**Background**

A supplier builds vertical handling axes for a large car maker and renegotiates prices with it every year. It needs an AC servo motor with a holding brake and a battery-backed absolute encoder. The motor drives each axis directly, and the brake keeps the load up when power stops. The maker is a small-motor factory.

**Goals**

- 1 kW: 3.18 N m continuously up to 3000 rpm, 14.3 N m peak, 6000 rpm at most.
- The brake holds 3.92 N m without power and releases on 24 V ±10 %.
- Position to 17 bits a turn, with turns counted while power is off. The cell can be changed without opening the motor.
- Bearings last 10,000 h at 3000 rpm under 350 N across the shaft, 20 mm ahead of the mounting face, and 200 N along it.
- Price at most 320 dollars, with room for yearly cuts. Volume: 12,000 a year.

**Constraints**

- Mounting: 86 mm square flange, 80 h7 pilot 3 mm high, four M6 screws on a 100 mm circle, put in from the motor's side.
- Shaft end: 16 h6 over 30 mm, ending 35 mm from the mounting face, 5 × 5 × 25 key, M5 centre thread 12 mm deep.
- Amplifier: 200 V three-phase, 6 A continuous, 25.7 A peak. It can weaken the field.
- At most 185 mm behind the mounting face and 5 kg. Motors stand side by side at a 95 mm pitch. Apart from leads and what hangs on them, nothing stands more than 65 mm above the axis.
- Air up to 40 °C, motor bolted to an aluminium plate 305 × 305 × 12 mm.
- Body to IP67. Shaft passage, connectors and cell housing are exempt.
- Each lead withstands a 50 N pull.
- The factory's presses reach 60 t. Its assembly line does no shimming or selective fitting.

---

**What the axis asks for**

1. Three cases size the motor: 3.18 N m without end, which is heat; 14.3 N m for moments, which is current and grip; and a hanging load with the power gone, which is the brake. The shaft's side load sizes the front bearing.

**Torque inside 185 mm**

2. The rotor carries NdFeB magnets, ten poles in two rows, on a 70 mm stack. Ferrite has about 0.4 T of remanence against 1.3 T, so it would need some 225 mm of stack, more than the whole motor may have.

3. The stator has twelve slots with one coil on each tooth. Coils that span several teeth would cross at the ends and add length. The core is one piece and needle-wound. Twelve separate teeth would take more copper, but also twelve joints and more handling, which the price doesn't allow.

4. Each coil has 48 turns of 0.6 mm wire, with two coils in series and two such pairs in parallel. At an estimated 1.36 T, a 6.4 × 70 mm tooth carries 0.61 mWb. Linkage is 96 × 0.61 mWb × 0.966 = 0.057 Wb, and 1.5 × √2 × 5 pole pairs × 0.057 = 0.60 N m/A. Rated torque takes 5.3 A of the 6 A. Peak takes 23.8 A of 25.7 A, which leaves 7 % for saturation.

5. The flux turns at 250 Hz at 3000 rpm and 500 Hz at 6000 rpm, so the stator sheets are M270-35A, 0.35 mm thick. DC01 of the same thickness would have 0.52/0.14 = 3.7 times the eddy loss. The rotor's own iron sees almost steady flux, so 1 mm DC01 serves there.

6. At 6000 rpm a magnet pulls outward with 0.0073 kg × 0.021 m × 628² = 60 N. Over 406 mm² of glue that is 0.15 MPa. A glass band is the second guard.

**A housing that grips and cools**

7. The frame is a 111 mm length of 6063 extrusion. A casting would need about 1.9 mm of draft a side over that length at 1°, all to be bored away. Flange, bracket and cover are short and full of detail, so they are die-cast in A380.

8. The frame is shrunk on the core with 0.09 mm. At 100 °C the aluminium has outgrown the steel by 80 × 11.4e-6 × 80 = 0.073 mm, so 0.017 mm is left. On the 3 mm wall that presses with about 1.1 MPa: 1.1 × 17,600 mm² × 0.15 × 0.04 m = 116 N m. That is at nominal size: tolerances of bore and core can use up the 0.017 mm, so they must still be set, or the resin's bond shown to carry the torque. Four M4 through-bolts at 4 kN each hold the joints by friction to about 100 N m.

9. The corners are notched 14 × 14 mm, which leaves an M6 socket head 0.7 mm of air. All leads leave from the top, because the neighbours stand close.

**Shaft and bearings**

10. The bearings' centres are 126.5 mm apart and the side load acts 31 mm ahead of the front one, which takes 350 × 157.5/126.5 = 436 N. With 200 N of thrust and 60 N of preload the equivalent load is about 680 N. A 6004 (9.4 kN) then lasts over 14,000 h at 3000 rpm. A 6003 would last under 5,000 h.

11. The front bearing locates the shaft between a flange shoulder and a bolted retainer. The rear 6002 floats against a wave washer, so heat can lengthen the shaft.

12. The shaft is C45. On the 13 mm circle left under the output keyway, 14.3 N m gives 33 MPa of shear. At the keyway's end the side load adds 20 MPa of bending, together 61 MPa. Tripled for the notch that is 183 MPa, and C45 bears about 250 MPa in fatigue.

**A brake that needs no setting**

13. Six springs push an armature, a friction disc and an end plate together. Each gives 12.0 N/mm × 3.65 mm = 43.8 N, 263 N in all. Two faces at 27 mm mean radius and friction 0.35 hold 2 × 0.35 × 263 × 0.027 = 5.0 N m. The rated 3.92 N m needs friction of 0.28.

14. A single rubbing face would need 526 N of springs for the same grip. The coil's estimated pull is 440 N across the widest new gap, 0.18 mm, when hot and at 21.6 V, so it couldn't release them.

15. The stroke is 0.15 mm. Spacers and armature are ground and the disc is faced, so it holds within 0.03 mm and nobody shims.

16. The rear bearing's boss lies 8 mm deep in the brake yoke. Placed one behind the other they would still fit in 185 mm, but with more casting and shaft to pay for.

**Position, and a cell kept out of the heat**

17. A 40 mm glass code disc turns between a lamp and a photodiode array. It is centred within 0.005 mm on the turning shaft before its glue cures. A ring magnet on the same hub serves the turn counter.

18. The housing may reach 100 °C, too hot for a common lithium cell. The cell therefore sits in a latched case on the encoder lead, where it can also be changed without opening a seal. Changed with the encoder's supply on and the phases cut, it costs no turn count. Left on top of the motor, the cell could overheat and burst, so the leads are delivered coiled beside it. In use the case must hang clear of the motor: a hook-and-loop strap lies round case and lid, and an M5 screw through its eyelet fixes it to the axis, away from the heat. Over 0.4 m of lead lets it reach, and the strap opens by hand for a new cell.

**Leads and seals**

19. Phase and brake plugs go down through the housing into fixed sockets, so those leads are fitted last and can be replaced. The encoder's cores go once round the dome, so the cover can be laid aside while its plug is worked. Earth has its own screw in the frame.

20. A ferrule on each jacket lies between two ribs of its outlet cap and takes the pull. The brake and encoder outlets use the same cap and the same seal. O-rings on three spigots, squeezed by a fifth, close the body.

**Making**

- Stator sheets: one stroke of a compound die, so bore and rim run true. 844 mm of edge × 0.35 mm × about 450 MPa = 133 kN, or 14 t.
- Flange, bracket, cover: die-cast, turned at the fits, drilled, painted. Frame: sawn, bored, drilled, painted.
- Shaft, yoke, hubs, spacers: turned from bar; seats, pole face and spacer ends ground.
- Rotor sheets, balance plates, armature, end plate, retainer, dust shield: stamped. Brake springs: coiled. Circuit boards: etched.
- Insulators, bobbin, encoder base, caps, battery case and lid: injection moulded. Seals: compression moulded. Friction disc: hot-pressed.
- Bought: bearings, lip seal, O-rings, screws, keys, magnets, code disc, plugs, cell.

**Assembly and service**

1. Bond the rotor pack, press it on the shaft, glue and band the magnets. Fit brake hub, dust shield and rear bearing.
2. Screw the front bearing into the flange, press both on the shaft, fit the circlip.
3. Bond and wind the stator, solder its connection board, shrink the frame on, pour the resin. Lower it over the rotor on guide posts.
4. Build the brake in the bracket. Lower it with 24 V on, turning the shaft until the coned teeth enter. Draw the four bolts and press in the lip seal.
5. Fit the encoder, plug in its lead, store the zero, close the cover.
6. Push in the phase and brake plugs, then fit earth screw, seals and caps. Add the output key, put the cell in its case, tie the leads and strap the case.

**Check against the brief**

- Continuous 3.18 N m: to be tested. About 120 W of loss over an estimated 2 W/K puts the housing at 100 °C, with no reserve for shrink fit, NBR seals and encoder. Hot neighbours 9 mm away hinder cooling, so the temperature must be worked out for a motor between two others. Protection from burns: missed. Metal that hot burns at a touch, so before the motors run, the axis needs a guard over them that lets air through. Its openings and its distance from the metal must be worked out with the supplier, and the torque must be tested under it.
- Peak 14.3 N m: not shown. The 7 % of spare current rests on an estimated flux, and magnets at 100 °C lose about 9 % of their remanence. Hot flux and saturation must be worked out; if torque falls short, the stack must grow, for which 19 mm is free. Saturation and the rotor pack's press fit are to be tested.
- 6000 rpm: to be tested. The motor then makes 0.60/√3 × 628 = 218 V between lines, above the supply, so it depends on field weakening, whose current must be worked out.
- Brake: 5.0 N m at friction 0.35. Holding and release are to be tested. The gap can't be adjusted, and release is estimated only up to a gap of 0.28 mm, so this brake holds and doesn't stop loads. Disc and hub teeth overlap by only about 1.45 mm. Yet power can fail while the load moves, and then only the brake can catch it: missed. Before release the heat of a stop from full speed, the wear that it adds to the gap and the blow on the teeth must be worked out from the axis's load and tested. The brake may need a tougher disc or a stronger coil.
- Bearings: to be tested. Fatigue life is over 14,000 h by calculation, but the grease at 100 °C may give out sooner. Its life must be calculated, and a more heat-resistant grease ordered if that is too short.
- 17 bits and turn count: to be tested. Cell change: met.
- Length 166 of 185 mm, height 57 of 65 mm above the axis, mass 4.4 of 5 kg: met. Pitch of 95 mm: met, the body is 86 mm wide.
- Mounting and shaft end: met, but only with plain socket heads; a 12 mm washer would touch the frame.
- IP67 and 50 N lead pull: to be tested.
- Presses: met. The heaviest cut is the armature's, 361 mm of edge × 4 mm × about 330 MPa = 477 kN, or 49 of 60 t. No shimming or selective fitting: met, ground and faced parts set the brake's stroke and the wave washer takes up bearing play.
- Price: not costed, so the 320 dollars stay open until it is, at 12,000 a year. The extruded frame, one-piece core, shared cap and seal, and standard bearings serve it.

The model still lacks the guard over the motors and a brake worked out for stops from full speed.

design.py (build123d, millimetres) builds the pieces and their assembly, and ends with product, the parts list, where each made piece names the folder of its shop programs. Its other words: bodies: what moves as one, the first standing still; joins: how the copies of a body hold; joints: a tree, each at 0 in the pose drawn; after: joints that move first; stops: copies that meet at the end of a range; springs: their two ends; cables: drawn only; order: each copy with the way it comes from, and how far; show: about six seconds of the product at work; yearly: how many are made in a year; spec: the ratings, loads, sizes and flows of such a product; drives: what moves each axis. Part 1 of 3:

FILE: design.py
"""AC servo motor: 1 kW, 200 V, 86 mm flange, with holding brake and battery-backed absolute encoder.

Pieces on the motor's axis are built along z, which points to the rear; y is up.
A station (..._AT) is a distance behind the mounting face. Turned contours are (diameter, z) or (diameter, z, chamfer).
"""
import functools
import math

from build123d import *


# ---- Body
SIDE = 86
NOTCH, NOTCH_R, LOBE_R = 14, 8, 3.5
FLANGE_T, FRAME_L, BRACKET_L = 8, 111, 30
PLATE_T, DOME_H = 4, 13
FRAME_AT = FLANGE_T
BRACKET_AT = FRAME_AT + FRAME_L
COVER_AT = BRACKET_AT + BRACKET_L
COVER_L = PLATE_T + DOME_H
REAR_AT = COVER_AT + COVER_L
BODY_SWING = 110  # a circle that clears lobes and tower
STOCK = 0.5  # left on castings where they are machined
SPIGOT_L, SPIGOT_PLAY = 5, 0.03
CORD, GROOVE_W, GROOVE_DEEP = 1.5, 2, 1.2  # O-rings, squeezed by a fifth
COVER_SCREW = (39, 25)
BOLT = (24, 37.2)  # housing bolts, in the lobes that the cover screws leave free
BOLT_L, BOLT_HOLE, BOLT_SINK = 140, 4.6, 7.5
DOWEL, DOWEL_D, DOWEL_L, DOWEL_IN = (24.2, -38.2), 3, 10, 4  # in the middle of a solid lobe, 1.5 diameters from every edge

# ---- Mounting face: 80 h7 pilot, four M6 on a circle of 100
PILOT_D, PILOT_H = 79.98, 3
MOUNT_PCD, MOUNT_HOLE, FLANGE_DIAGONAL = 100, 6.6, 115

# ---- Bearings: 6004 located in front, 6002 floating behind; k5 on the shaft, H7 in the housings
FRONT_BEARING, FRONT_BEARING_AT = (20, 42, 12), 5
REAR_BEARING, REAR_BEARING_AT = (15, 32, 9), 133
SEAT_FIT = 0.01
LIP_SEAL, LIP_SEAL_AT = (20, 30, 5), -PILOT_H  # pressed in from outside, lip toward the machine
CIRCLIP_D, CIRCLIP_T, CIRCLIP_GROOVE = 19, 1.2, 1.3  # DIN 471
SEAL_SHOULDER = 28.6  # passes the opened circlip, and the sleeve that presses the inner ring on
RETAINER_AT = FRONT_BEARING_AT + FRONT_BEARING[2]
RETAINER_D, RETAINER_BORE, RETAINER_T, RETAINER_PCD, RETAINER_SINK_D = 65, 36, 3, 54, 6.8
HUB_END = RETAINER_AT - 0.15  # the retainer nips even the narrowest bearing before it meets the hub
WAVE_GAP, WAVE_D, WAVE_GROOVE_D, WAVE_GROOVE_W = 1.5, 32.6, 33, 2  # the split wave washer springs out into this groove and stays there
SHIELD_D, SHIELD_T, SHIELD_HUB = 32, 0.5, 20

# ---- Stator: 12 slots
SLOTS = 12
CORE_D, CORE_BORE, STACK_L, STACK_AT, SHEET_T = 80, 47, 70, 27, 0.35
SHRINK_FIT = 0.09  # still tight with the frame at 100 C; the resin is cast in the frame and bonds to it as well
SHEETS = round(STACK_L / SHEET_T)
STACK_END = STACK_AT + STACK_L
FRONT_BORE = 79  # the step to CORE_D stops the core
TOOTH_W, TOOTH_FOOT, TOOTH_ROOT, SHOE_T, SLOT_GAP, SLOT_R = 6.4, 25.6, 35.2, 1, 2.5, 0.55
PEG_D, PEG_L, PEG_HOLE, PEG_PCD, PEG_ANGLES = 2.4, 3, 2.5, 73, (105, -105)  # the holes clock the sheets, the insulators and the core in its frame
PEG_SLOT_RUN = 0.6  # the second hole is a slot that points at the first, and takes up the scatter of the pegs' distance
LINER_T, LINER_PLAY, CUFF = 0.25, 0.02, 1.4
INSULATOR_D, INSULATOR_T, FENCE_H, ARM_R = 77.6, 2.4, 6, 0.8
# 48 turns of 0.6 wire fill 60% of a coil's section and leave the needle a lane of 2.6: 0.6 N m an ampere, 14.3 N m at 25.7 A
COIL_FROM, COIL_TO, COIL_THIN, COIL_THICK, COIL_HEAD, COIL_OFF, COIL_WIRE = 26.1, 34.6, 2.15, 4.1, 3.1, 0.3, 0.65
PIN_D, PIN_L, PIN_SUNK, PIN_PCD = 1, 7.5, 2.4, 74.2
PIN_FLOOR, PIN_NOTCH_W, WRAPS = 3.4, 4.4, 3  # each pin stands in a notch of the insulator's ring, free under the board for the coil's end
RING_D, RING_BORE, RING_T = 77.6, 50, 1.6  # connection board
RING_AT = STACK_END + FENCE_H
PHASE_X, PHASE_MOUTH, PHASE_RISE = 17.1, 33, 4.4  # the socket on the board opens upward; its axis lies PHASE_RISE behind the board
PHASE_SOCKET, PHASE_NOSE, PHASE_PLUG_D, PHASE_WAY_D = (8.2, 8, 7.6), (6.4, 6), 7.6, 8
PHASE_AT = RING_AT + RING_T + PHASE_RISE
PHASE_PADS = [(PHASE_X + x, PHASE_MOUTH - y) for x, y in ((-2.6, 6.4), (0, 2.4), (2.6, 6.4))]  # U, V, W
BOND, RESIN_BORE, RESIN_FROM, RESIN_TO = 0.05, 47.4, 20.6, 107.5  # the resin covers every pin and pad by 1.7 or more

# ---- Rotor: 10 poles
POLES, MAGNET_ROWS = 10, 2
ROTOR_D, ROTOR_FLAT, ROTOR_BORE, RIB_W, RIB_R = 46, 19.8, 22, 1.1, 21.4
ROTOR_SHEET_T, STACKING_KEY_W, STACKING_KEY_TO = 1, 3, 12.5  # a notch in the bore clocks the sheets while they are bonded
ROTOR_SHEET_COUNT = round(STACK_L / ROTOR_SHEET_T)
MAGNET_W, MAGNET_T, MAGNET_EDGE = 11.6, 3, 1.1
BALANCE_D, BALANCE_T = 44, 2
SHAFT_D, SHAFT_OUT, SHAFT_END_L, SHAFT_END_AT = 16, 35, 30, 153  # 16 h6
COLLAR_D, KNURL_FIT, RELIEF_W, RELIEF_DEEP = 24.5, 0.04, 1.3, 0.25
KEY_W, KEY_SUNK, KEY_L, KEY_AT = 5, 3, 25, -20  # DIN 6885 A
END_THREAD, END_THREAD_L = 5, 12

# ---- Brake
YOKE_D, YOKE_BORE, YOKE_L, YOKE_AT = 72, 33, 18, 123
NEST_D, NEST_DEEP = 38.5, 8.5  # the rear bearing's boss lies in the yoke
WINDOW_IN, WINDOW_OUT, WINDOW_DEEP = 46, 58, 14.5
BRAKE_PCD, BRAKE_NOTCH_W, BRAKE_NOTCH_FROM = 65, 6, 21
BRAKE_SOCKET, BRAKE_MOUTH, BRAKE_NOSE, BRAKE_PLUG_D = (5.6, 5.4, 5.6), 31, (4.2, 4), 5.6  # the socket is potted in the yoke's notch and opens upward
SPRING_ANGLES, SPACER_ANGLES, YOKE_SCREW_ANGLES = range(45, 360, 60), range(15, 360, 120), range(75, 360, 120)
# 263 N on two faces at a radius of 27: the brake holds 5 N m at the lining's least friction of 0.35, and its rated 3.92 down to 0.28
SPRING_D, SPRING_WIRE, SPRING_COILS, SPRING_FREE, POCKET_D, POCKET_DEEP = 5.2, 0.9, 7, 14.8, 5.5, 11
YOKE_SCREW_PCD, YOKE_SINK_W, YOKE_SINK, SPACER_THREAD_L = 66, 6.4, 6.5, 7.5  # the heads of the yoke's screws lie in slots that are open at the rim
STROKE, ARMATURE_T, DISC_T, END_PLATE_T = 0.15, 3.8, 3, 2.8  # spacers and armature are ground and the disc is faced, so the stroke holds 0.03
ARMATURE_BORE, END_PLATE_BORE, DISC_D, DISC_DRAFT, SPACER_D = 33, 50, 58, 0.8, 6
DISC_RELIEF, SPLINE_LEAD = 0.25, 0.8  # only the disc's rim rubs; the teeth of disc and hub are coned where they meet
BOBBIN_WALL, BOBBIN_L = 0.8, 13.8  # at 130 C and 21.6 V its 290 ampere-turns pull 440 N across 0.18, and still release when wear has opened the gap to 0.28
BOBBIN_FLAT, BOBBIN_FLAT_W, BOBBIN_DRAFT = 28.3, 16, 1  # from the axis; the gate lies on this flat, and its vestige stays clear of the yoke
SPACER_L = STROKE + ARMATURE_T + DISC_T
ARMATURE_AT = YOKE_AT - STROKE - ARMATURE_T
DISC_AT = ARMATURE_AT - DISC_T
END_PLATE_AT = DISC_AT - END_PLATE_T
MODULE, TEETH, SPLINE_PLAY = 1.5, 24, 0.12
HUB_AT, HUB_L, HUB_BORE, HUB_BOSS_D, HUB_BOSS_L, HUB_FIT, HUB_KEY_L = 107.5, 11, 17, 28, 6, 0.03, 12
HUB_KEYWAY, HUB_KEYWAY_W = 10.8, 5.03  # DIN 6885; its depth is from the axis
HUB_SLIP, HUB_GRIP_L = 16.9, 8.5  # the hub slides freely until the key has entered it

# ---- Encoder
BASE_AT, BASE_D, BASE_FLOOR, BASE_H, BASE_WALL = 146, 58, 2, 10.6, 1.6
BASE_RIBS, BASE_RIB_FIT = 6, 0.04  # crush ribs centre the base without play
BASE_FLAT, BASE_FLAT_W = 28.1, 12  # from the axis; the gate lies on this flat, and its vestige stays clear of the bracket
BASE_SCREW_PCD, BASE_SCREW_ANGLES = 46, range(30, 360, 120)
BOARD_D, BOARD_T, BOARD_HOLE = 57, 1.2, 8
BOARD_SCREW_PCD, BOARD_SCREW_ANGLES = 51, range(90, 360, 120)
BOARD_PEG_D, BOARD_PEG_HOLE, BOARD_PEG_PCD, BOARD_PEG_ANGLES = 1.5, 1.55, 52, (120, 300)  # they hold the array within 0.1 of the tracks
BOARD_AT = BASE_AT + BASE_H
STUB_D, STUB_COLLAR, STUB_THREAD_L = 8, 14, 7
CODE_D, CODE_BORE, CODE_T, CODE_AT, ENCODER_HUB_L = 40, 12, 1, 154, 10
TRACK = (-17, 0)  # where the light crosses the disc
LAMP_D, LAMP_L, LAMP_FLANGE_D, LAMP_FLANGE_T, LAMP_Z = 4.7, 4.6, 5.4, 0.4, 2  # TO-46
LAMP_POST_W, LAMP_POST_H, GRATING_W, GRATING_T, GRATING_Z = 8.6, 7.4, 6, 0.5, 7
SOCKET, LOOP_D = (0, 15), 51  # the cores go once round the dome, so that the cover can be laid aside while the plug is worked
LAMP_PADS, LAMP_HOLE = [(-24.5, -1.27), (-24.5, 1.27)], 0.8

# ---- Cover and outlets
DOME_D, DOME_DRAFT, DOME_R, COVER_WALL = 68, 2, 1.5, 2
COVER_BORE = 66
TOWER_X, TOWER_W, TOWER_TOP, TOWER_R, TOWER_DRAFT = 18, 20, 45, 1, 1.2
TOWER_BLEND = 1.2
TOWER_WAY = (10.5, 9, 10.3)  # width, length and middle of the passage, which the encoder's plug passes
SLEEVE, SLEEVE_WALL, SLEEVE_Y = (5.6, 2.2, 20), 0.25, 3.6  # it lies flat round the cores in the passage
PRY_W, PRY_H, PRY_DEEP = 8, 1.5, 3  # two notches in the cover's joint face, for a screwdriver
CAP_W, CAP_H, CAP_R, CAP_BEVEL, CAP_WALL, CAP_FRONT_WALL = 12.5, 12, 2.8, 2.6, 1.5, 1.2
EAR_W, EAR_T, CAP_SCREW_PITCH = 20, 2.4, 16.5
PIP_D, PIP_DEEP, PIP_PITCH, PIP_Z = 0.9, 0.15, 12.6, 1.65
GASKET_W, GASKET_T, GASKET_SQUEEZE, GRIP_L, GRIP_SQUEEZE = 13, 1.2, 0.25, 3, 0.6
BEAD_W, BEAD_H = 1, 0.5  # round the seal's block: it is squeezed by 17% from above and 26% from the sides
CAP_RIB, FERRULE_WALL, FERRULE_BITE = 1.1, 1, 0.25  # a ferrule crimped on the jacket lies between two ribs and takes pull and push
LEAD_HEIGHT, WAY_D, WAY_Y, PLUG_PROUD = 6, 6, 4.5, 2
SIGNAL_CAP_L, SIGNAL_SCREW_Y, SIGNAL_D, SIGNAL_FERRULE_L = 16.5, 7, 5, 3
POWER_CAP_L, POWER_SCREW_Y, POWER_D, POWER_FERRULE_L, POWER_WAY_Y = 32, 16, 6, 4, 5.7
EARTH_Y, LUG_T, LUG_REACH, LUG_H = 15.6, 0.6, 4.4, 3.6
ENCODER_CAP_AT = REAR_AT - 0.3
BRAKE_CAP_X, BRAKE_CAP_AT = -16.5, 133.5
POWER_CAP_X, POWER_CAP_AT = 17.7, PHASE_AT + POWER_WAY_Y  # where the wall is thick enough for blind screws

# ---- Battery case, on the encoder lead
CASE_W, CASE_L, CASE_H, CASE_CROWN, CASE_R, CASE_WALL, CASE_DRAFT = 23, 55, 30.5, 2, 2, 1.6, 0.7
CASE_COLLAR_D, CASE_COLLAR_L, CASE_HOLE, CASE_HOLE_Z = 8, 1.2, 5.8, 7
CASE_PAD = (8, 18, 0.6)
LATCH_W = 4
WINDOWS = [(9, 17, 25), (29, 10.5, 17), (38, 10.5, 17), (49.5, 10.5, 23)]  # along the case, sill and head
LATCHES = WINDOWS[1:3]  # the lid latches in the middle windows; tongues close the outer ones, through which it is prised up
CASE_PARTING, CASE_LEDGE, LID_CEILING, LID_RIM = 26, 27, 28.75, 2.3
LID_PLAY, MOUTH_WALL, ARM_T, BARB, LATCH_PLAY = 0.15, 1, 1.3, 0.6, 0.1
LID_KEY_X, LID_KEY_W, LID_KEY_L = 5, 1.5, 3.4  # a rib at one end lets the lid in one way round only
LID_END = CASE_L - MOUTH_WALL - 0.6  # the gate lies on this end, and its vestige stays clear of the case
CELL_D, CELL_L, CELL_Y, CELL_Z, CELL_ROOM = 14.5, 25, 7.5, 19.5, 27  # 1/2 AA, with room for tabs and sleeve
FORK_W, FORK_T, FORK_GAP, CASE_FERRULE_Y = 12, 1.3, 5.2, 2
FOAM, FOAM_Y = (8, 10, 3), 26  # squeezed by a third between lid and cell
COUPLER_W, COUPLER_H, COUPLER_L, COUPLER_Y, COUPLER_Z = 6.5, 4.6, 8, 37.5, 18.5  # the socket for the cell's plug
LABEL_T, TIE_W, TIE_T, TIE_GRIP = 0.15, 4, 1.1, 3
CASE_STRAP, CASE_EYE = (43.5, 12, 1.5), (20.5, 5.3)  # the strap's middle along the case, width and thickness; its eyelet's distance from the lead and bore, for M5

UP = (Align.CENTER, Align.CENTER, Align.MIN)
DOWN = (Align.CENTER, Align.CENTER, Align.MAX)


def tan(degrees):
    return math.tan(math.radians(degrees))


def turn(point, degrees):
    c, s = math.cos(math.radians(degrees)), math.sin(math.radians(degrees))
    return point[0] * c - point[1] * s, point[0] * s + point[1] * c


def pinwheel(point):
    return [turn(point, 90 * k) for k in range(4)]


def on_circle(pcd, angles):
    return [turn((pcd / 2, 0), a) for a in angles]


COVER_SCREWS, BOLTS = pinwheel(COVER_SCREW), pinwheel(BOLT)
MOUNT_HOLES = on_circle(MOUNT_PCD, range(45, 360, 90))
RETAINER_SCREWS = on_circle(RETAINER_PCD, range(90, 360, 120))
SPRINGS, SPACERS, YOKE_SCREWS = on_circle(BRAKE_PCD, SPRING_ANGLES), on_circle(BRAKE_PCD, SPACER_ANGLES), on_circle(YOKE_SCREW_PCD, YOKE_SCREW_ANGLES)
BASE_SCREWS, BOARD_SCREWS = on_circle(BASE_SCREW_PCD, BASE_SCREW_ANGLES), on_circle(BOARD_SCREW_PCD, BOARD_SCREW_ANGLES)
SLOT_ANGLES = [360 / SLOTS * k for k in range(SLOTS)]
HALF_PITCH = 180 / SLOTS
TOOTH_ANGLES = [a + HALF_PITCH for a in SLOT_ANGLES]
POLE_ANGLES = [360 / POLES * k for k in range(POLES)]
PINS, PEGS, BOARD_PEGS = on_circle(PIN_PCD, TOOTH_ANGLES), on_circle(PEG_PCD, PEG_ANGLES), on_circle(BOARD_PEG_PCD, BOARD_PEG_ANGLES)
CAP_SCREW_X = (-CAP_SCREW_PITCH / 2, CAP_SCREW_PITCH / 2)


def chamfered(contour):
    """The contour's corners, with each chamfer written out as two."""
    out = []
    for k, (d, z, *size) in enumerate(contour):
        if not size:
            out.append((d, z))
            continue
        for other in (contour[k - 1], contour[(k + 1) % len(contour)]):
            step = size[0] / math.hypot((other[0] - d) / 2, other[1] - z)
            out.append((d + (other[0] - d) * step, z + (other[1] - z) * step))
    return out


def section(contour, rounded=(), radius=0):
    """Half section of a turned shape; the corners in rounded get that radius."""
    with BuildSketch(Plane.XZ) as sketch:
        with BuildLine():
            Polyline([(d / 2, z) for d, z in chamfered(contour)], close=True)
        make_face()
        if rounded:
            fillet([sketch.vertices().sort_by_distance((d / 2, z, 0))[0] for d, z in rounded], radius)
    return sketch.sketch


def band(inner, outer, start, end):
    return section([(inner, start), (outer, start), (outer, end), (inner, end)])


def figure(corners, plane=Plane.XY):
    """A closed outline through (x, y) or (x, y, corner radius)."""
    with BuildSketch(plane) as sketch:
        with BuildLine():
            Polyline([c[:2] for c in corners], close=True)
        make_face()
        for radius in sorted({c[2] for c in corners if len(c) > 2}):
            fillet([sketch.vertices().sort_by_distance((*c[:2], 0))[0] for c in corners if c[2:] == (radius,)], radius)
    return sketch.sketch


def body_corners():
    """The notched square of frame, bracket and cover."""
    far, near = SIDE / 2, SIDE / 2 - NOTCH
    return [(*turn(c[:2], 90 * k), c[2]) for k in range(4) for c in ((far, near, LOBE_R), (near, near, NOTCH_R), (near, far, LOBE_R))]


def seal_groove(bore, start):
    return band(bore - 2 * GROOVE_DEEP, bore + 1, start, start + GROOVE_W)


def drilled(d, depth, tap=0, tap_depth=0):
    """Half section of a blind hole that goes down from z = 0 and ends in the drill's point."""
    mouth = [(tap, 0), (tap, -tap_depth), (d, -tap_depth)] if tap else [(d, 0)]
    return section([(0, 0), *mouth, (d, -depth), (0, -depth - d / 2 / tan(59))])


def blind_hole(*sizes):
    with BuildPart() as hole:
        revolve(drilled(*sizes), Axis.Z)
    return hole.part


def from_top(x, height, z):
    """The place of a hole that goes down into the motor's top."""
    return Location((x, height, z), (-90, 0, 0))


# ================================================================ Housings

FRONT_SEAT = FRONT_BEARING[1] + SEAT_FIT
FLANGE_END = FLANGE_T + SPIGOT_L
FLANGE_GROOVE_AT = FLANGE_T + 1.5
SEAL_END = LIP_SEAL_AT + LIP_SEAL[2]
FLANGE_BORE = [(52, HUB_END), (FRONT_SEAT, HUB_END, 0.5), (FRONT_SEAT, FRONT_BEARING_AT), (36, FRONT_BEARING_AT), (36, SEAL_END + 1.2), (SEAL_SHOULDER, SEAL_END + 1.2), (SEAL_SHOULDER, SEAL_END)]
SEAL_SEAT = [(LIP_SEAL[1] + 3, LIP_SEAL_AT), (LIP_SEAL[1], LIP_SEAL_AT, 0.5), (LIP_SEAL[1], SEAL_END), (26, SEAL_END)]
FLANGE_FRONT = [(22, -PILOT_H), (PILOT_D, -PILOT_H, 0.5), (PILOT_D, 0), (FLANGE_DIAGONAL + 2, 0)]
FLANGE_REAR = [(68, FLANGE_END), (FRONT_BORE - SPIGOT_PLAY, FLANGE_END, 0.6), (FRONT_BORE - SPIGOT_PLAY, FLANGE_T), (FLANGE_DIAGONAL + 2, FLANGE_T)]
FLANGE_PARTING = FLANGE_T + STOCK
DOWEL_HOLE, DOWEL_SLIP = (DOWEL_D - 0.02, DOWEL_IN + 1), (DOWEL_D + 0.2, DOWEL_L - DOWEL_IN + 1)  # tight in the castings; free in the frame, which the spigots centre
RETAINER_SCREW_HOLE = (2.5, 7.5, 3, 6)


@functools.cache
def flange_casting():
    front, web, hub_end, rim_end = -PILOT_H - STOCK, 4, HUB_END + STOCK, FLANGE_END + STOCK
    with BuildPart() as casting:
        with BuildSketch(Plane.XY.offset(FLANGE_PARTING)) as plate:
            Rectangle(SIDE, SIDE)
            Circle(FLANGE_DIAGONAL / 2, mode=Mode.INTERSECT)
            fillet(plate.vertices(), 3)
        extrude(amount=-FLANGE_T - 2 * STOCK, taper=1.7)
        revolve(section([(0, front), (80.8, front), (81.2, -STOCK), (80.4, FLANGE_PARTING), (79.8, rim_end), (0, rim_end)]), Axis.Z)
        # Recess in the pilot, and pocket between hub and spigot
        revolve(section([(37, front), (38, 0), (72, 0), (73, front)], [(38, 0), (72, 0)], 0.8), Axis.Z, mode=Mode.SUBTRACT)
        revolve(section([(40, rim_end), (40, web), (71, web), (72.2, rim_end)], [(71, web)], 1.5), Axis.Z, mode=Mode.SUBTRACT)
        revolve(section([(0, web), (50, web), (49, hub_end), (0, hub_end)]), Axis.Z)
        with Locations(*[(x, y, web) for x, y in RETAINER_SCREWS]):
            Cone(4.2, 3.4, hub_end - web, align=UP)
        with PolarLocations(0, 6, 30):
            add(extrude(figure([(-1.6, web), (1.6, web), (1.2, FLANGE_T + 2), (-1.2, FLANGE_T + 2)], Plane.YZ.offset(23)), 14, dir=(1, 0, 0), mode=Mode.PRIVATE))
        # The bore is cored from both sides
        revolve(section([(0, hub_end), (41.5, hub_end), (40.3, 5.5), (35.3, 5.5), (35, 3.7), (27.9, 3.7), (27.6, SEAL_END - STOCK), (28.8, SEAL_END - STOCK), (29.4, front), (0, front)]), Axis.Z, mode=Mode.SUBTRACT)
    return casting.part


def make_flange():
    with BuildPart() as flange:
        add(flange_casting())
        revolve(section(FLANGE_BORE + SEAL_SEAT[-2:0:-1] + FLANGE_FRONT[1:] + FLANGE_REAR[::-1] + [(68, HUB_END)]), Axis.Z, mode=Mode.INTERSECT)
        revolve(seal_groove(FRONT_BORE, FLANGE_GROOVE_AT), Axis.Z, mode=Mode.SUBTRACT)
        with Locations(*MOUNT_HOLES):
            Hole(MOUNT_HOLE / 2)
        with Locations(*BOLTS):
            Hole(4 / 2)
        with Locations(*[(x, y, HUB_END) for x, y in RETAINER_SCREWS]):
            add(blind_hole(*RETAINER_SCREW_HOLE), mode=Mode.SUBTRACT)
        with Locations((*DOWEL, FLANGE_T)):
            add(blind_hole(*DOWEL_HOLE), mode=Mode.SUBTRACT)
    return flange.part


FRAME_STEP = STACK_AT - FRAME_AT
FRAME_BORE = [(CORE_D + 4, FRAME_L), (CORE_D, FRAME_L, 0.6), (CORE_D, FRAME_STEP), (FRONT_BORE, FRAME_STEP), (FRONT_BORE, 0, 0.6), (CORE_D + 4, 0)]
FRAME_HOLES = BOLTS + pinwheel((BOLT[0], -BOLT[1]))[1:]  # every lobe but the dowels'
POWER_WAY = (PHASE_X, PHASE_AT - FRAME_AT)
POWER_SCREWS = [(POWER_CAP_X + x, POWER_CAP_AT - POWER_SCREW_Y - FRAME_AT) for x in CAP_SCREW_X]
EARTH_SCREW = (POWER_CAP_X, POWER_CAP_AT - EARTH_Y - FRAME_AT)
CAP_SCREW_HOLE = (1.25, 3.2, 1.6, 2.65)


def make_frame():
    with BuildPart() as frame:
        extrude(figure(body_corners()), FRAME_L, dir=(0, 0, 1))
        with Locations(*FRAME_HOLES):
            Hole(BOLT_HOLE / 2)
        revolve(section(FRAME_BORE + [(CORE_D + 4, -1), (0, -1), (0, FRAME_L + 1), (CORE_D + 4, FRAME_L + 1)]), Axis.Z, mode=Mode.SUBTRACT)
        with Locations((*DOWEL, 0), (*DOWEL, FRAME_L)):
            Cylinder(DOWEL_SLIP[0] / 2, 2 * DOWEL_SLIP[1], mode=Mode.SUBTRACT)
        # Power outlet: way for the phases' plug, earth screw and the cap's screws
        for d, (x, z) in ((PHASE_WAY_D, POWER_WAY), (3, EARTH_SCREW)):
            with Locations(from_top(x, SIDE / 2, z)):
                Cylinder(d / 2, 12, align=DOWN, mode=Mode.SUBTRACT)
        with Locations(*[from_top(x, SIDE / 2, z) for x, z in POWER_SCREWS]):
            add(blind_hole(*CAP_SCREW_HOLE), mode=Mode.SUBTRACT)
    return frame.part


REAR_SEAT = REAR_BEARING[1] + SEAT_FIT
BOSS_Z = REAR_BEARING_AT - BRACKET_AT
WAVE_FLOOR_Z = BOSS_Z + REAR_BEARING[2] + WAVE_GAP
YOKE_SEAT_Z = YOKE_AT + YOKE_L - BRACKET_AT
BASE_Z = BASE_AT - BRACKET_AT
BRACKET_END = BRACKET_L + SPIGOT_L - 0.5
BRACKET_GROOVES = [(CORE_D, -SPIGOT_L + 1.5), (COVER_BORE, BRACKET_L + 1)]
BRACKET_FRONT = [(72, -SPIGOT_L), (CORE_D - SPIGOT_PLAY, -SPIGOT_L, 0.6), (CORE_D - SPIGOT_PLAY, 0), (BODY_SWING, 0)]
BRACKET_SEAT = [(73.6, YOKE_SEAT_Z - 3.5), (YOKE_D + SPIGOT_PLAY, YOKE_SEAT_Z - 2.5), (YOKE_D + SPIGOT_PLAY, YOKE_SEAT_Z), (57, YOKE_SEAT_Z)]
BRACKET_BORE = [(39, BOSS_Z), (REAR_SEAT, BOSS_Z, 0.5), (REAR_SEAT, WAVE_FLOOR_Z), (16, WAVE_FLOOR_Z), (16, BASE_Z)]
BRACKET_REAR = [(56, BRACKET_END), (COVER_BORE - SPIGOT_PLAY, BRACKET_END, 0.6), (COVER_BORE - SPIGOT_PLAY, BRACKET_L), (BODY_SWING, BRACKET_L)]
BRACKET_RECESS = [(BASE_D + 3, BRACKET_END), (BASE_D, BRACKET_END, 0.5), (BASE_D, BASE_Z), (15, BASE_Z)]
BRAKE_WAY = (BRAKE_CAP_X, BRAKE_CAP_AT - WAY_Y - BRACKET_AT)
BRAKE_CAP_SCREWS = [(BRAKE_CAP_X + x, BRAKE_CAP_AT - SIGNAL_SCREW_Y - BRACKET_AT) for x in CAP_SCREW_X]
LOBE_PIN_D, LOBE_PIN_END, DOWEL_PIN_D, DOWEL_PIN_END = 4.2, 17, 2.5, 12
LOBE_POCKETS, PAD_POCKETS = pinwheel((38.5, 16)) + pinwheel((16, 38.5)), on_circle(79, YOKE_SCREW_ANGLES)  # they keep the walls even
DEEP_POCKET, DEEP_POCKET_D, DEEP_POCKET_L = min(LOBE_POCKETS, key=lambda p: math.dist(p, DOWEL)), 4.6, 20  # beside the dowel, whose own core is thin
COVER_SCREW_HOLE, YOKE_SCREW_HOLE = (3.3, 10.5, 4, 9), (2.5, 6.1, 3, 5.2)


def yoke_pad(foot):
    with BuildPart() as pad:
        revolve(section([(75, foot + 0.5), (75, YOKE_SEAT_Z - 4), (73.7, YOKE_SEAT_Z - 4), (71.4, YOKE_SEAT_Z - 2.5), (71, YOKE_SEAT_Z - STOCK), (59.6, YOKE_SEAT_Z - STOCK), (53, YOKE_SEAT_Z + 1.5), (53, foot + 0.5)]), Axis.Z)
        extrude(figure([(-4.2, foot + 0.5), (4.2, foot + 0.5), (3.6, YOKE_SEAT_Z - 4), (-3.6, YOKE_SEAT_Z - 4)], Plane.YZ), SIDE / 2, dir=(1, 0, 0), mode=Mode.INTERSECT)
    return pad.part


@functools.cache
def bracket_casting():
    front, rear, floor, trough = -SPIGOT_L - STOCK, BRACKET_END + STOCK, YOKE_SEAT_Z + 1, YOKE_SEAT_Z + 3.3
    with BuildPart() as casting:
        extrude(figure(body_corners(), Plane.XY.offset(-STOCK)), BRACKET_L + 2 * STOCK, dir=(0, 0, 1))
        revolve(section([(0, front), (80.7, front), (81.2, -STOCK), (67.2, BRACKET_L + STOCK), (66.7, rear), (0, rear)]), Axis.Z)
        # Brake room round the bearing boss, and three pads that carry and centre the yoke
        room = [(0, front), (75.4, front), (73.6, trough), (56, trough), (54, floor), (37.8, floor), (36.8, BOSS_Z - STOCK), (31.5, BOSS_Z - STOCK), (30.4, WAVE_FLOOR_Z - STOCK),
                (15.3, WAVE_FLOOR_Z - STOCK), (14.7, BASE_Z + STOCK), (0, BASE_Z + STOCK)]
        revolve(section(room, [room[2], room[5]], 1), Axis.Z, mode=Mode.SUBTRACT)
        with PolarLocations(0, len(YOKE_SCREWS), YOKE_SCREW_ANGLES[0]):
            add(yoke_pad(trough))
        # Encoder recess
        revolve(section([(0, rear), (57.5, rear), (56.5, BASE_Z + STOCK), (0, BASE_Z + STOCK)]), Axis.Z, mode=Mode.SUBTRACT)
        # The lobes are cored from both sides, where they are drilled later
        with Locations(*[(x, y, -STOCK) for x, y in FRAME_HOLES]):
            Cone(LOBE_PIN_D / 2, LOBE_PIN_D / 2 - 0.5, LOBE_PIN_END + STOCK, align=UP, mode=Mode.SUBTRACT)
        with Locations((*DOWEL, -STOCK)):
            Cone(DOWEL_PIN_D / 2, DOWEL_PIN_D / 2 - 0.25, DOWEL_PIN_END + STOCK, align=UP, mode=Mode.SUBTRACT)
        with Locations(*[(x, y, LOBE_PIN_END) for x, y in BOLTS]):
            Cone(LOBE_PIN_D / 2 - 0.5, LOBE_PIN_D / 2, BRACKET_L + STOCK - LOBE_PIN_END, align=UP, mode=Mode.SUBTRACT)
        with Locations(*[(x, y, BRACKET_L + STOCK) for x, y in COVER_SCREWS]):
            Cone(1.25, 1.55, COVER_SCREW_HOLE[1] + STOCK, align=DOWN, mode=Mode.SUBTRACT)
        with Locations(*[(*p, BRACKET_L + STOCK) for p in LOBE_POCKETS if p != DEEP_POCKET]):
            Cone(1.8, 2.3, 11, align=DOWN, mode=Mode.SUBTRACT)
        with Locations((*DEEP_POCKET, BRACKET_L + STOCK)):
            Cone(DEEP_POCKET_D / 2 - 0.6, DEEP_POCKET_D / 2, DEEP_POCKET_L, align=DOWN, mode=Mode.SUBTRACT)
        with Locations(*[(x, y, BRACKET_L + STOCK) for x, y in PAD_POCKETS]):
            Cone(1.5, 1.9, 8, align=DOWN, mode=Mode.SUBTRACT)
    return casting.part


def make_bracket():
    with BuildPart() as bracket:
        add(bracket_casting())
        revolve(section(BRACKET_FRONT + BRACKET_REAR[:0:-1] + BRACKET_RECESS[1:-1] + BRACKET_BORE[::-1] + [(39, -SPIGOT_L)]), Axis.Z, mode=Mode.INTERSECT)
        revolve(section(BRACKET_SEAT + [(57, BRACKET_SEAT[0][1])]), Axis.Z, mode=Mode.SUBTRACT)
        revolve(band(REAR_SEAT - 1, WAVE_GROOVE_D, WAVE_FLOOR_Z - WAVE_GROOVE_W, WAVE_FLOOR_Z), Axis.Z, mode=Mode.SUBTRACT)
        for bore, start in BRACKET_GROOVES:
            revolve(seal_groove(bore, start), Axis.Z, mode=Mode.SUBTRACT)
        with Locations(*[(x, y, BRACKET_L) for x, y in BOLTS]):
            CounterBoreHole(4.5 / 2, 7.5 / 2, BOLT_SINK)
        with Locations(*[(x, y, BRACKET_L) for x, y in COVER_SCREWS]):
            add(blind_hole(*COVER_SCREW_HOLE), mode=Mode.SUBTRACT)
        with Locations(*BASE_SCREWS):
            Hole(2.5 / 2)
        with Locations(*[Location((x, y, YOKE_SEAT_Z), (180, 0, 0)) for x, y in YOKE_SCREWS]):
            add(blind_hole(*YOKE_SCREW_HOLE), mode=Mode.SUBTRACT)
        with Locations(Location((*DOWEL, 0), (180, 0, 0))):
            add(blind_hole(*DOWEL_HOLE), mode=Mode.SUBTRACT)
        # Brake outlet
        with Locations(from_top(BRAKE_WAY[0], SIDE / 2, BRAKE_WAY[1])):
            Cylinder(WAY_D / 2, 13, align=DOWN, mode=Mode.SUBTRACT)
        with Locations(*[from_top(x, SIDE / 2, z) for x, z in BRAKE_CAP_SCREWS]):
            add(blind_hole(*CAP_SCREW_HOLE), mode=Mode.SUBTRACT)
    return bracket.part


COVER_TURNED = [(BODY_SWING, 0), (COVER_BORE, 0, 0.6), (COVER_BORE, SPIGOT_L), (63, SPIGOT_L)]
TOWER_SCREWS = [(TOWER_X + x, ENCODER_CAP_AT - SIGNAL_SCREW_Y - COVER_AT) for x in CAP_SCREW_X]


@functools.cache
def cover_room():
    ceiling = COVER_L - COVER_WALL
    with BuildPart() as room:
        revolve(section([(0, -STOCK), (65.4, -STOCK), (63.8, ceiling), (0, ceiling)], [(63.8, ceiling)], 1), Axis.Z)
    return room.part


@functools.cache
def tower_way():
    width, length, middle = TOWER_WAY
    with BuildPart() as way:
        with BuildSketch(Plane(origin=(TOWER_X, TOWER_TOP, middle), x_dir=(1, 0, 0), z_dir=(0, -1, 0))):
            RectangleRounded(width, length, 2)
        extrude(amount=28, taper=1.5)
    return way.part


def pry_notches():
    half = PRY_W / 2
    gap = figure([(-half - 0.3, -STOCK), (half + 0.3, -STOCK), (half, PRY_H, 0.5), (-half, PRY_H, 0.5)], Plane.YZ.offset(SIDE / 2 - PRY_DEEP))
    with BuildPart() as notches:
        extrude(gap, PRY_DEEP, dir=(1, 0, 0))
        mirror(about=Plane.YZ)
    return notches.part


def tower_crotch(z):
    """What fills the corner between the tower's left flank and the dome, at height z."""
    x, r = TOWER_X - TOWER_W / 2 - (COVER_L - z) * tan(TOWER_DRAFT) + 0.05, DOME_D / 2 + (COVER_L - z) * tan(DOME_DRAFT) - 0.05
    y, beside = (math.sqrt(r**2 - across**2) for across in (x, x - 3))
    return figure([(x + 1, y + 3), (x, y + 3), (x, y, TOWER_BLEND), (x - 3, beside), (x - 3, y - 1), (x + 1, y - 1)], Plane.XY.offset(z))


@functools.cache
def cover_casting():
    root = DOME_D + 2 * DOME_H * tan(DOME_DRAFT)
    left, right, lean = TOWER_X - TOWER_W / 2, TOWER_X + TOWER_W / 2, (COVER_L + STOCK) * tan(TOWER_DRAFT)
    with BuildPart() as casting:
        extrude(figure(body_corners(), Plane.XY.offset(-STOCK)), PLATE_T + STOCK, dir=(0, 0, 1), taper=1.5)
        fillet(casting.faces().sort_by(Axis.Z)[-1].edges(), 0.3)
        dome = [(0, 0), (root + 4, 0), (root + 4, PLATE_T), (root, PLATE_T), (DOME_D, COVER_L), (0, COVER_L)]
        revolve(section(dome, dome[3:5], DOME_R), Axis.Z)
        tower = [(left - lean, -STOCK), (right + lean, -STOCK), (right, COVER_L, TOWER_R), (left, COVER_L, TOWER_R)]
        extrude(figure(tower, Plane.XZ.offset(-TOWER_TOP)), TOWER_TOP - 12, dir=(0, -1, 0))
        # The tower blends into dome and plate
        loft([tower_crotch(z) for z in (PLATE_T - 1, COVER_L - DOME_R)], ruled=True)
        foot, flank = left - DOME_H * tan(TOWER_DRAFT), 3
        blend = [(foot - 2 * TOWER_BLEND, PLATE_T - 1), (foot - 2 * TOWER_BLEND, PLATE_T), (foot, PLATE_T, TOWER_BLEND), (foot + flank * tan(TOWER_DRAFT), PLATE_T + flank), (left + 1, PLATE_T + flank), (left + 1, PLATE_T - 1)]
        extrude(figure(blend, Plane.XZ.offset(0.5 - SIDE / 2)), 10, dir=(0, -1, 0))
        add(pry_notches(), mode=Mode.SUBTRACT)
        add(cover_room(), mode=Mode.SUBTRACT)
        add(tower_way(), mode=Mode.SUBTRACT)
    return casting.part


def make_cover():
    with BuildPart() as cover:
        add(cover_casting())
        revolve(section(COVER_TURNED + [(63, -1), (BODY_SWING, -1)]), Axis.Z, mode=Mode.SUBTRACT)
        with Locations(*COVER_SCREWS):
            Hole(4.5 / 2)
        with Locations(*[from_top(x, TOWER_TOP, z) for x, z in TOWER_SCREWS]):
            add(blind_hole(*CAP_SCREW_HOLE), mode=Mode.SUBTRACT)
    return cover.part


# Outlet caps and their seals stand on z = 0; the lead leaves toward +y.
GASKET_ROOM = GASKET_T - GASKET_SQUEEZE
CAP_ROOM_W = CAP_W - 2 * CAP_WALL


def cap_bevel(inset=0):
    """What the bevel takes from a cap's upper rear edge."""
    reach = CAP_BEVEL + inset * math.sqrt(2)
    return figure([(0, CAP_H - reach), (reach + 1, CAP_H + 1), (0, CAP_H + 1)], Plane.YZ)


def cap_room(length):
    with BuildPart() as room:
        with BuildSketch():
            with Locations((0, (CAP_WALL + length - CAP_FRONT_WALL) / 2)):
                RectangleRounded(CAP_ROOM_W, length - CAP_WALL - CAP_FRONT_WALL, 0.5)
        extrude(amount=CAP_H - CAP_WALL, taper=1)
        extrude(cap_bevel(CAP_WALL), CAP_W, both=True, mode=Mode.SUBTRACT)
    return room.part


def lead_slot(r, start, end):
    """An arch for the lead, open below."""
    with BuildPart() as slot:
        with BuildSketch(Plane.XZ.offset(-end)):
            with BuildLine():
                Polyline((-r, LEAD_HEIGHT), (-r - 0.3, 0), (r + 0.3, 0), (r, LEAD_HEIGHT))
                ThreePointArc((r, LEAD_HEIGHT), (0, LEAD_HEIGHT + r), (-r, LEAD_HEIGHT))
            make_face()
        extrude(amount=end - start, dir=(0, -1, 0))
    return slot.part


def cap_mouth(length, lead_d):
    return lead_slot(lead_d / 2 + 0.3, length - 2 * CAP_FRONT_WALL, length)


def grip_from(length):
    return length - CAP_FRONT_WALL - GRIP_L


def jacket_end(length, ferrule_l):
    """The jacket ends with its ferrule, behind the rib that backs the seal."""
    return grip_from(length) - CAP_RIB - 0.1 - ferrule_l


def outlet_cap(length, screw_y, lead_d, ferrule_l):
    ribs = (jacket_end(length, ferrule_l) - 0.1 - CAP_RIB / 2, grip_from(length) - CAP_RIB / 2)
    with BuildPart() as cap:
        with BuildSketch(Plane.XY.offset(EAR_T)):
            with Locations((0, length / 2)):
                RectangleRounded(CAP_W, length - 0.4, 1.5)
        extrude(amount=CAP_H - EAR_T, taper=1)
        fillet(cap.faces().sort_by(Axis.Z)[-1].edges(), 1.2)
        extrude(figure([(-CAP_W / 2 - 0.01, 0), (CAP_W / 2 + 0.01, 0), (CAP_W / 2 - 0.15, CAP_H + 0.01, CAP_R), (-CAP_W / 2 + 0.15, CAP_H + 0.01, CAP_R)], Plane.XZ), length, dir=(0, 1, 0), mode=Mode.INTERSECT)
        extrude(cap_bevel(), CAP_W, both=True, mode=Mode.SUBTRACT)
        with BuildSketch():
            with Locations((0, length / 2)):
                RectangleRounded(EAR_W, length, 1)
        extrude(amount=EAR_T, taper=1.5)
        add(cap_room(length), mode=Mode.SUBTRACT)
        with BuildSketch(Plane.XY.offset(CAP_H - CAP_WALL + 0.2).reverse()):
            with Locations(*[(0, -y) for y in ribs]):
                Rectangle(CAP_ROOM_W + 0.8, CAP_RIB)
        extrude(amount=CAP_H - CAP_WALL, taper=0.6)
        add(lead_slot(lead_d / 2 + 0.15, ribs[0] - CAP_RIB, ribs[1] + CAP_RIB), mode=Mode.SUBTRACT)
        add(cap_mouth(length, lead_d), mode=Mode.SUBTRACT)
        Box(GASKET_W + 0.6, 2 * length, GASKET_ROOM, align=UP, mode=Mode.SUBTRACT)
        with Locations(*[(x, screw_y) for x in CAP_SCREW_X]):
            Hole(1.8 / 2)
        with Locations((-PIP_PITCH / 2, 0, PIP_Z), (PIP_PITCH / 2, 0, PIP_Z)):
            Cylinder(PIP_D / 2, 2 * PIP_DEEP, rotation=(90, 0, 0), mode=Mode.SUBTRACT)
    return cap.part


def outlet_seal(length, lead_d):
    """A gasket, and a block that is stretched over the lead. The block lies between the cap's front wall and a rib, with room to bulge."""
    window_end, middle, high = grip_from(length) - CAP_RIB, grip_from(length) + GRIP_L / 2, CAP_H - CAP_WALL - GASKET_T
    with BuildPart() as seal:
        with BuildSketch():
            with Locations((0, length / 2)):
                RectangleRounded(GASKET_W, length, 0.5)
            with Locations((0, (CAP_WALL + window_end) / 2)):
                RectangleRounded(CAP_ROOM_W - 0.2, window_end - CAP_WALL, 1, mode=Mode.SUBTRACT)
        extrude(amount=GASKET_T)
        for proud, thick in ((0, GRIP_L - 0.2), (BEAD_H, BEAD_W)):
            with BuildSketch(Plane.XY.offset(GASKET_T)):
                with Locations((0, middle)):
                    Rectangle(CAP_ROOM_W + 2 * proud, thick)
            extrude(amount=high + proud, taper=0.6)
        with Locations((0, length, LEAD_HEIGHT)):
            Cylinder((lead_d - GRIP_SQUEEZE) / 2, 2 * length, rotation=(90, 0, 0), mode=Mode.SUBTRACT)
    return seal.part


def make_signal_cap():
    return outlet_cap(SIGNAL_CAP_L, SIGNAL_SCREW_Y, SIGNAL_D, SIGNAL_FERRULE_L)


def make_power_cap():
    return outlet_cap(POWER_CAP_L, POWER_SCREW_Y, POWER_D, POWER_FERRULE_L)


def make_signal_seal():
    return outlet_seal(SIGNAL_CAP_L, SIGNAL_D)


def make_power_seal():
    return outlet_seal(POWER_CAP_L, POWER_D)


def make_retainer():
    with BuildPart() as retainer:
        revolve(band(RETAINER_BORE, RETAINER_D, 0, RETAINER_T), Axis.Z)
        with Locations(*[(x, y, RETAINER_T) for x, y in RETAINER_SCREWS]):
            CounterSinkHole(3.4 / 2, RETAINER_SINK_D / 2, counter_sink_angle=90)
    return retainer.part


# ================================================================ Stator

def slot_flank():
    """One flank of the slot that lies on +x: its foot, its corner at the yoke, and the middle of the slot's bottom."""
    return [turn((TOOTH_FOOT, -TOOTH_W / 2), HALF_PITCH), turn((TOOTH_ROOT, -TOOTH_W / 2), HALF_PITCH), (TOOTH_ROOT / math.cos(math.radians(HALF_PITCH)), 0)]


def bore_corners():
    """The corners of the slot on +x, from one side of its mouth to the other; each shoe's face is an arc from one slot's last corner to the next one's first."""
    foot, corner, bottom = slot_flank()
    lip = math.sqrt((CORE_BORE / 2) ** 2 - (SLOT_GAP / 2) ** 2)
    side = [(lip, SLOT_GAP / 2), (lip + SHOE_T, SLOT_GAP / 2), (*foot, SLOT_R), (*corner, SLOT_R)]
    return [(x, -y, *r) for x, y, *r in side] + [(*bottom, SLOT_R)] + side[::-1]

@functools.cache
def core_outline(outside, bore=CORE_BORE):
    corners = bore_corners()
    slot = figure([(CORE_BORE / 2 - 2, -SLOT_GAP / 2), *corners[1:-1], (CORE_BORE / 2 - 2, SLOT_GAP / 2)])
    with BuildSketch() as sketch:
        Circle(outside / 2)
        Circle(bore / 2, mode=Mode.SUBTRACT)
        with PolarLocations(0, SLOTS):
            add(slot, mode=Mode.SUBTRACT)
    return sketch.sketch


def make_stator_sheet():
    with BuildPart() as sheet:
        extrude(core_outline(CORE_D + SHRINK_FIT), SHEET_T, dir=(0, 0, 1))
        with Locations(PEGS[0]):
            Hole(PEG_HOLE / 2)
        with BuildSketch():
            with Locations(PEGS[1]):
                SlotCenterToCenter(PEG_SLOT_RUN, PEG_HOLE, rotation=90)
        extrude(amount=SHEET_T, mode=Mode.SUBTRACT)
    return sheet.part


@functools.cache
def slot_room(inset=0):
    """The slot on +x behind its mouth, inset from the core."""
    with BuildSketch() as room:
        add(figure(bore_corners()[1:-1]))
        if inset:
            offset(amount=-inset)
    return room.sketch


def make_liner():
    """Slot paper, open at the slot's mouth; its cuffs reach into the insulators. z = 0 is the front of the stack."""
    with BuildPart() as liner:
        with BuildSketch(Plane.XY.offset(-CUFF)):
            add(slot_room(LINER_PLAY))
            add(slot_room(LINER_PLAY + LINER_T), mode=Mode.SUBTRACT)
            with Locations((CORE_BORE / 2, 0)):
                Rectangle(6, SLOT_GAP + 0.4, mode=Mode.SUBTRACT)
        extrude(amount=STACK_L + 2 * CUFF)
    return liner.part


@functools.cache
def make_insulator():
    rise, half = FENCE_H - INSULATOR_T, TOOTH_W / 2
    with BuildPart() as shoulders:  # the winding bends over these
        for side in (1, -1):
            corner = figure([(side * (half - ARM_R - 0.5), INSULATOR_T), (side * half, INSULATOR_T, ARM_R), (side * half, 0.1), (side * (half + 0.2), 0.1), (side * (half + 0.2), INSULATOR_T + 1),
                             (side * (half - ARM_R - 0.5), INSULATOR_T + 1)], Plane.YZ.offset(COIL_FROM - 0.05))
            extrude(corner, COIL_TO - COIL_FROM + 0.08, dir=(1, 0, 0))
    with BuildPart() as insulator:
        extrude(core_outline(INSULATOR_D, CORE_BORE + 0.6), INSULATOR_T, dir=(0, 0, 1))
        with PolarLocations(0, SLOTS, HALF_PITCH):
            add(shoulders.solids(), mode=Mode.SUBTRACT)
        # Outer ring, which carries the board, and a fence at each tooth's tip
        with BuildSketch(Plane.XY.offset(INSULATOR_T)):
            Circle(INSULATOR_D / 2)
        extrude(amount=rise, taper=1)
        with BuildSketch(Plane.XY.offset(FENCE_H)):
            RegularPolygon(TOOTH_ROOT + 0.2, SLOTS, major_radius=False)
        extrude(amount=-rise, taper=1, mode=Mode.SUBTRACT)
        with BuildSketch(Plane.XY.offset(INSULATOR_T)):
            with PolarLocations(TOOTH_FOOT - 0.8, SLOTS, HALF_PITCH):
                Rectangle(1.4, TOOTH_W)
        extrude(amount=rise, taper=1)
        # Notches and holes for the pins; pegs that enter the core
        with BuildSketch(Plane.XY.offset(FENCE_H)):
            with PolarLocations(PIN_PCD / 2, SLOTS, HALF_PITCH):
                Rectangle(5, PIN_NOTCH_W)
        extrude(amount=PIN_FLOOR - FENCE_H, taper=3, mode=Mode.SUBTRACT)
        with Locations(*[(x, y, PIN_FLOOR) for x, y in PINS]):
            Cylinder((PIN_D - 0.01) / 2, PIN_SUNK, align=DOWN, mode=Mode.SUBTRACT)
        with Locations(*PEGS):
            Cone(PEG_D / 2 - 0.15, PEG_D / 2, PEG_L, align=DOWN)
    return insulator.part


@functools.cache
def coil_envelope():
    """A coil round the tooth on +x, filled; z = 0 is the middle of the stack. One end is wrapped on its pin.
    The other runs on into the neighbouring coil of its pair; that link is left out"""
    wrap_at = STACK_L / 2 + PIN_FLOOR + 0.1
    with BuildPart() as coil:
        for x, thick in ((COIL_FROM, COIL_THIN), (COIL_TO, COIL_THICK)):
            with BuildSketch(Plane.YZ.offset(x)):
                RectangleRounded(TOOTH_W + 2 * (COIL_OFF + thick), STACK_L + 2 * (INSULATOR_T + COIL_HEAD), ARM_R + COIL_HEAD)
        loft(ruled=True)
        with Locations((PIN_PCD / 2, 0, wrap_at)):
            Cylinder(PIN_D / 2 + COIL_WIRE, WRAPS * COIL_WIRE, align=UP)
        with Locations(Location((COIL_TO - 0.5, PIN_D / 2, wrap_at + COIL_WIRE), (0, 90, 0))):
            Cylinder(COIL_WIRE / 2, PIN_PCD / 2 - COIL_TO, align=UP)
    return coil.part


def make_coil():
    with BuildPart() as coil:
        add(coil_envelope())
        with BuildSketch(Plane.YZ):
            RectangleRounded(TOOTH_W + 2 * COIL_OFF, STACK_L + 2 * INSULATOR_T, ARM_R + 0.2)
        extrude(amount=TOOTH_ROOT, mode=Mode.SUBTRACT)
        with Locations((PIN_PCD / 2, 0)):
            Hole(PIN_D / 2 + 0.01)
    return coil.part


def make_pin():
    with BuildPart() as pin:
        revolve(section([(0, 0), (PIN_D, 0, 0.2), (PIN_D, PIN_L, 0.2), (0, PIN_L)]), Axis.Z)
    return pin.part


PIN_HOLE, PHASE_HOLE = 1.2, 1.4
PIN_AT = STACK_END + PIN_FLOOR - PIN_SUNK


def make_connection_board():
    with BuildPart() as board:
        revolve(band(RING_BORE, RING_D, 0, RING_T), Axis.Z)
        with Locations(*PINS):
            Hole(PIN_HOLE / 2)
        with Locations(*PHASE_PADS):
            Hole(PHASE_HOLE / 2)
    return board.part


PHASE_PLACE = Pos(PHASE_X, PHASE_MOUTH, PHASE_AT) * Rot(-90, 0, 0)  # on the socket's mouth; z points up the way


def make_stator_resin():
    """What the resin fills. A pin in the potting mould keeps the way to the socket free."""
    width, length, high = PHASE_SOCKET
    with BuildPart() as resin:
        revolve(band(RESIN_BORE, FRONT_BORE - BOND, RESIN_FROM, STACK_AT), Axis.Z)
        revolve(band(RESIN_BORE, CORE_D - BOND, STACK_END, RESIN_TO), Axis.Z)
        with Locations(Pos(0, 0, STACK_AT) * Rot(180, 0, 0), Pos(0, 0, STACK_END)):
            add(make_insulator(), mode=Mode.SUBTRACT)
        for inset, mode in ((0, Mode.SUBTRACT), (LINER_PLAY + LINER_T, Mode.ADD)):
            with Locations((0, 0, STACK_AT - CUFF)), PolarLocations(0, SLOTS):
                add(extrude(slot_room(inset), STACK_L + 2 * CUFF, dir=(0, 0, 1), mode=Mode.PRIVATE), mode=mode)
        with Locations((0, 0, STACK_AT + STACK_L / 2)), PolarLocations(0, SLOTS, HALF_PITCH):
            add(coil_envelope(), mode=Mode.SUBTRACT)
        revolve(band(RING_BORE, RING_D, RING_AT, RING_AT + RING_T), Axis.Z, mode=Mode.SUBTRACT)
        with Locations(*[(x, y, PIN_AT) for x, y in PINS]):
            Cylinder(PIN_D / 2, PIN_L, align=UP, mode=Mode.SUBTRACT)
        with Locations((PHASE_X, PHASE_MOUTH - length / 2, RING_AT + RING_T)):
            Box(width, length, high, align=UP, mode=Mode.SUBTRACT)
        with Locations(PHASE_PLACE):
            Cylinder(PHASE_PLUG_D / 2 + 0.1, 10, align=UP, mode=Mode.SUBTRACT)
    return max(resin.solids(), key=lambda solid: solid.volume)


# ================================================================ Rotor

SHIELD_AT = REAR_BEARING_AT - SHIELD_T
REAR_BEARING_END = REAR_BEARING_AT + REAR_BEARING[2]
OUTPUT_D, FRONT_JOURNAL, CORE_SEAT = SHAFT_D - 0.005, FRONT_BEARING[0] + SEAT_FIT, ROTOR_BORE + KNURL_FIT
HUB_SEAT, REAR_JOURNAL, STUB_SEAT = HUB_BORE + HUB_FIT, REAR_BEARING[0] + SEAT_FIT, STUB_D - 0.01
BALANCE_AT, HUB_GRIP_END = STACK_AT - BALANCE_T, HUB_AT + HUB_GRIP_L
SHAFT_FRONT = [(0, -SHAFT_OUT), (OUTPUT_D, -SHAFT_OUT, 0.8), (OUTPUT_D, SHAFT_END_L - SHAFT_OUT), (FRONT_JOURNAL, SHAFT_END_L - SHAFT_OUT, 0.8), (FRONT_JOURNAL, RETAINER_AT),
               (COLLAR_D, RETAINER_AT, 0.3), (COLLAR_D, BALANCE_AT)]
SHAFT_REAR = [(0, SHAFT_END_AT), (STUB_SEAT, SHAFT_END_AT, 0.4), (STUB_SEAT, BASE_AT), (STUB_COLLAR, BASE_AT, 0.3), (STUB_COLLAR, REAR_BEARING_END + 1), (REAR_JOURNAL, REAR_BEARING_END),
              (REAR_JOURNAL, SHIELD_AT), (HUB_SLIP, SHIELD_AT, 0.3), (HUB_SLIP, HUB_GRIP_END + 0.5), (HUB_SEAT, HUB_GRIP_END), (HUB_SEAT, HUB_AT),
              (CORE_SEAT, HUB_AT, 0.6), (CORE_SEAT, BALANCE_AT), (COLLAR_D, BALANCE_AT)]
# Grooves as (diameter at the bottom, z of the front flank): the circlip's, then reliefs at the shoulders
SHAFT_GROOVES = [(CIRCLIP_D, FRONT_BEARING_AT - CIRCLIP_GROOVE), *[(d - 2 * RELIEF_DEEP, z) for d, z in (
    (SHAFT_D, SHAFT_END_L - SHAFT_OUT - RELIEF_W), (FRONT_BEARING[0], RETAINER_AT - RELIEF_W), (HUB_BORE, HUB_AT), (REAR_BEARING[0], SHIELD_AT), (STUB_D, BASE_AT))]]
HUB_KEY_AT = HUB_AT + 1 + HUB_KEY_L / 2
KEYWAYS = [(SHAFT_D, KEY_AT, KEY_L), (HUB_BORE, HUB_KEY_AT, HUB_KEY_L)]
END_HOLE, STUB_HOLE = (4.2, END_THREAD_L + 3, END_THREAD, END_THREAD_L), (2.5, STUB_THREAD_L + 2, 3, STUB_THREAD_L)
END_CENTRE, STUB_CENTRE = 6.5, 4.2


def make_shaft():
    with BuildPart() as shaft:
        revolve(section(SHAFT_FRONT + SHAFT_REAR[-2::-1]), Axis.Z)
        for d, z in SHAFT_GROOVES:
            revolve(band(d, COLLAR_D + 1, z, z + RELIEF_W), Axis.Z, mode=Mode.SUBTRACT)
        for d, z, length in KEYWAYS:
            with BuildSketch(Plane(origin=(0, d / 2 - KEY_SUNK, z), x_dir=(0, 0, 1), z_dir=(0, 1, 0))):
                SlotOverall(length, KEY_W)
            extrude(amount=KEY_W, mode=Mode.SUBTRACT)
        for place, hole, centre in ((Location((0, 0, -SHAFT_OUT), (180, 0, 0)), END_HOLE, END_CENTRE), (Pos(0, 0, SHAFT_END_AT), STUB_HOLE, STUB_CENTRE)):
            with Locations(place):
                add(blind_hole(*hole), mode=Mode.SUBTRACT)
                Cone(0, centre / 2, centre / 2 / tan(30), align=DOWN, mode=Mode.SUBTRACT)
    return shaft.part


def rotor_corners():
    """Ten flats for the magnets, with a rib between each two."""
    half = 180 / POLES
    root = (ROTOR_FLAT - RIB_W / 2 * math.sin(math.radians(half))) / math.cos(math.radians(half))
    rib = [(root, -RIB_W / 2), (RIB_R, -RIB_W / 2, 0.3), (RIB_R, RIB_W / 2, 0.3), (root, RIB_W / 2)]
    return [(*turn(c[:2], a + half), *c[2:]) for a in POLE_ANGLES for c in rib]


KEY_NOTCH = [(ROTOR_BORE / 2 - 1, -STACKING_KEY_W / 2), (STACKING_KEY_TO, -STACKING_KEY_W / 2, 0.5), (STACKING_KEY_TO, STACKING_KEY_W / 2, 0.5), (ROTOR_BORE / 2 - 1, STACKING_KEY_W / 2)]


def make_rotor_sheet():
    with BuildPart() as sheet:
        extrude(figure(rotor_corners()), ROTOR_SHEET_T, dir=(0, 0, 1))
        Hole(ROTOR_BORE / 2)
        extrude(figure(KEY_NOTCH), ROTOR_SHEET_T, dir=(0, 0, 1), mode=Mode.SUBTRACT)
    return sheet.part


def magnet_outline():
    edge = ROTOR_FLAT + MAGNET_EDGE
    with BuildSketch() as sketch:
        with BuildLine():
            Polyline((edge, MAGNET_W / 2), (ROTOR_FLAT, MAGNET_W / 2), (ROTOR_FLAT, -MAGNET_W / 2), (edge, -MAGNET_W / 2))
            ThreePointArc((edge, -MAGNET_W / 2), (ROTOR_FLAT + MAGNET_T, 0), (edge, MAGNET_W / 2))
        make_face()
    return sketch.sketch
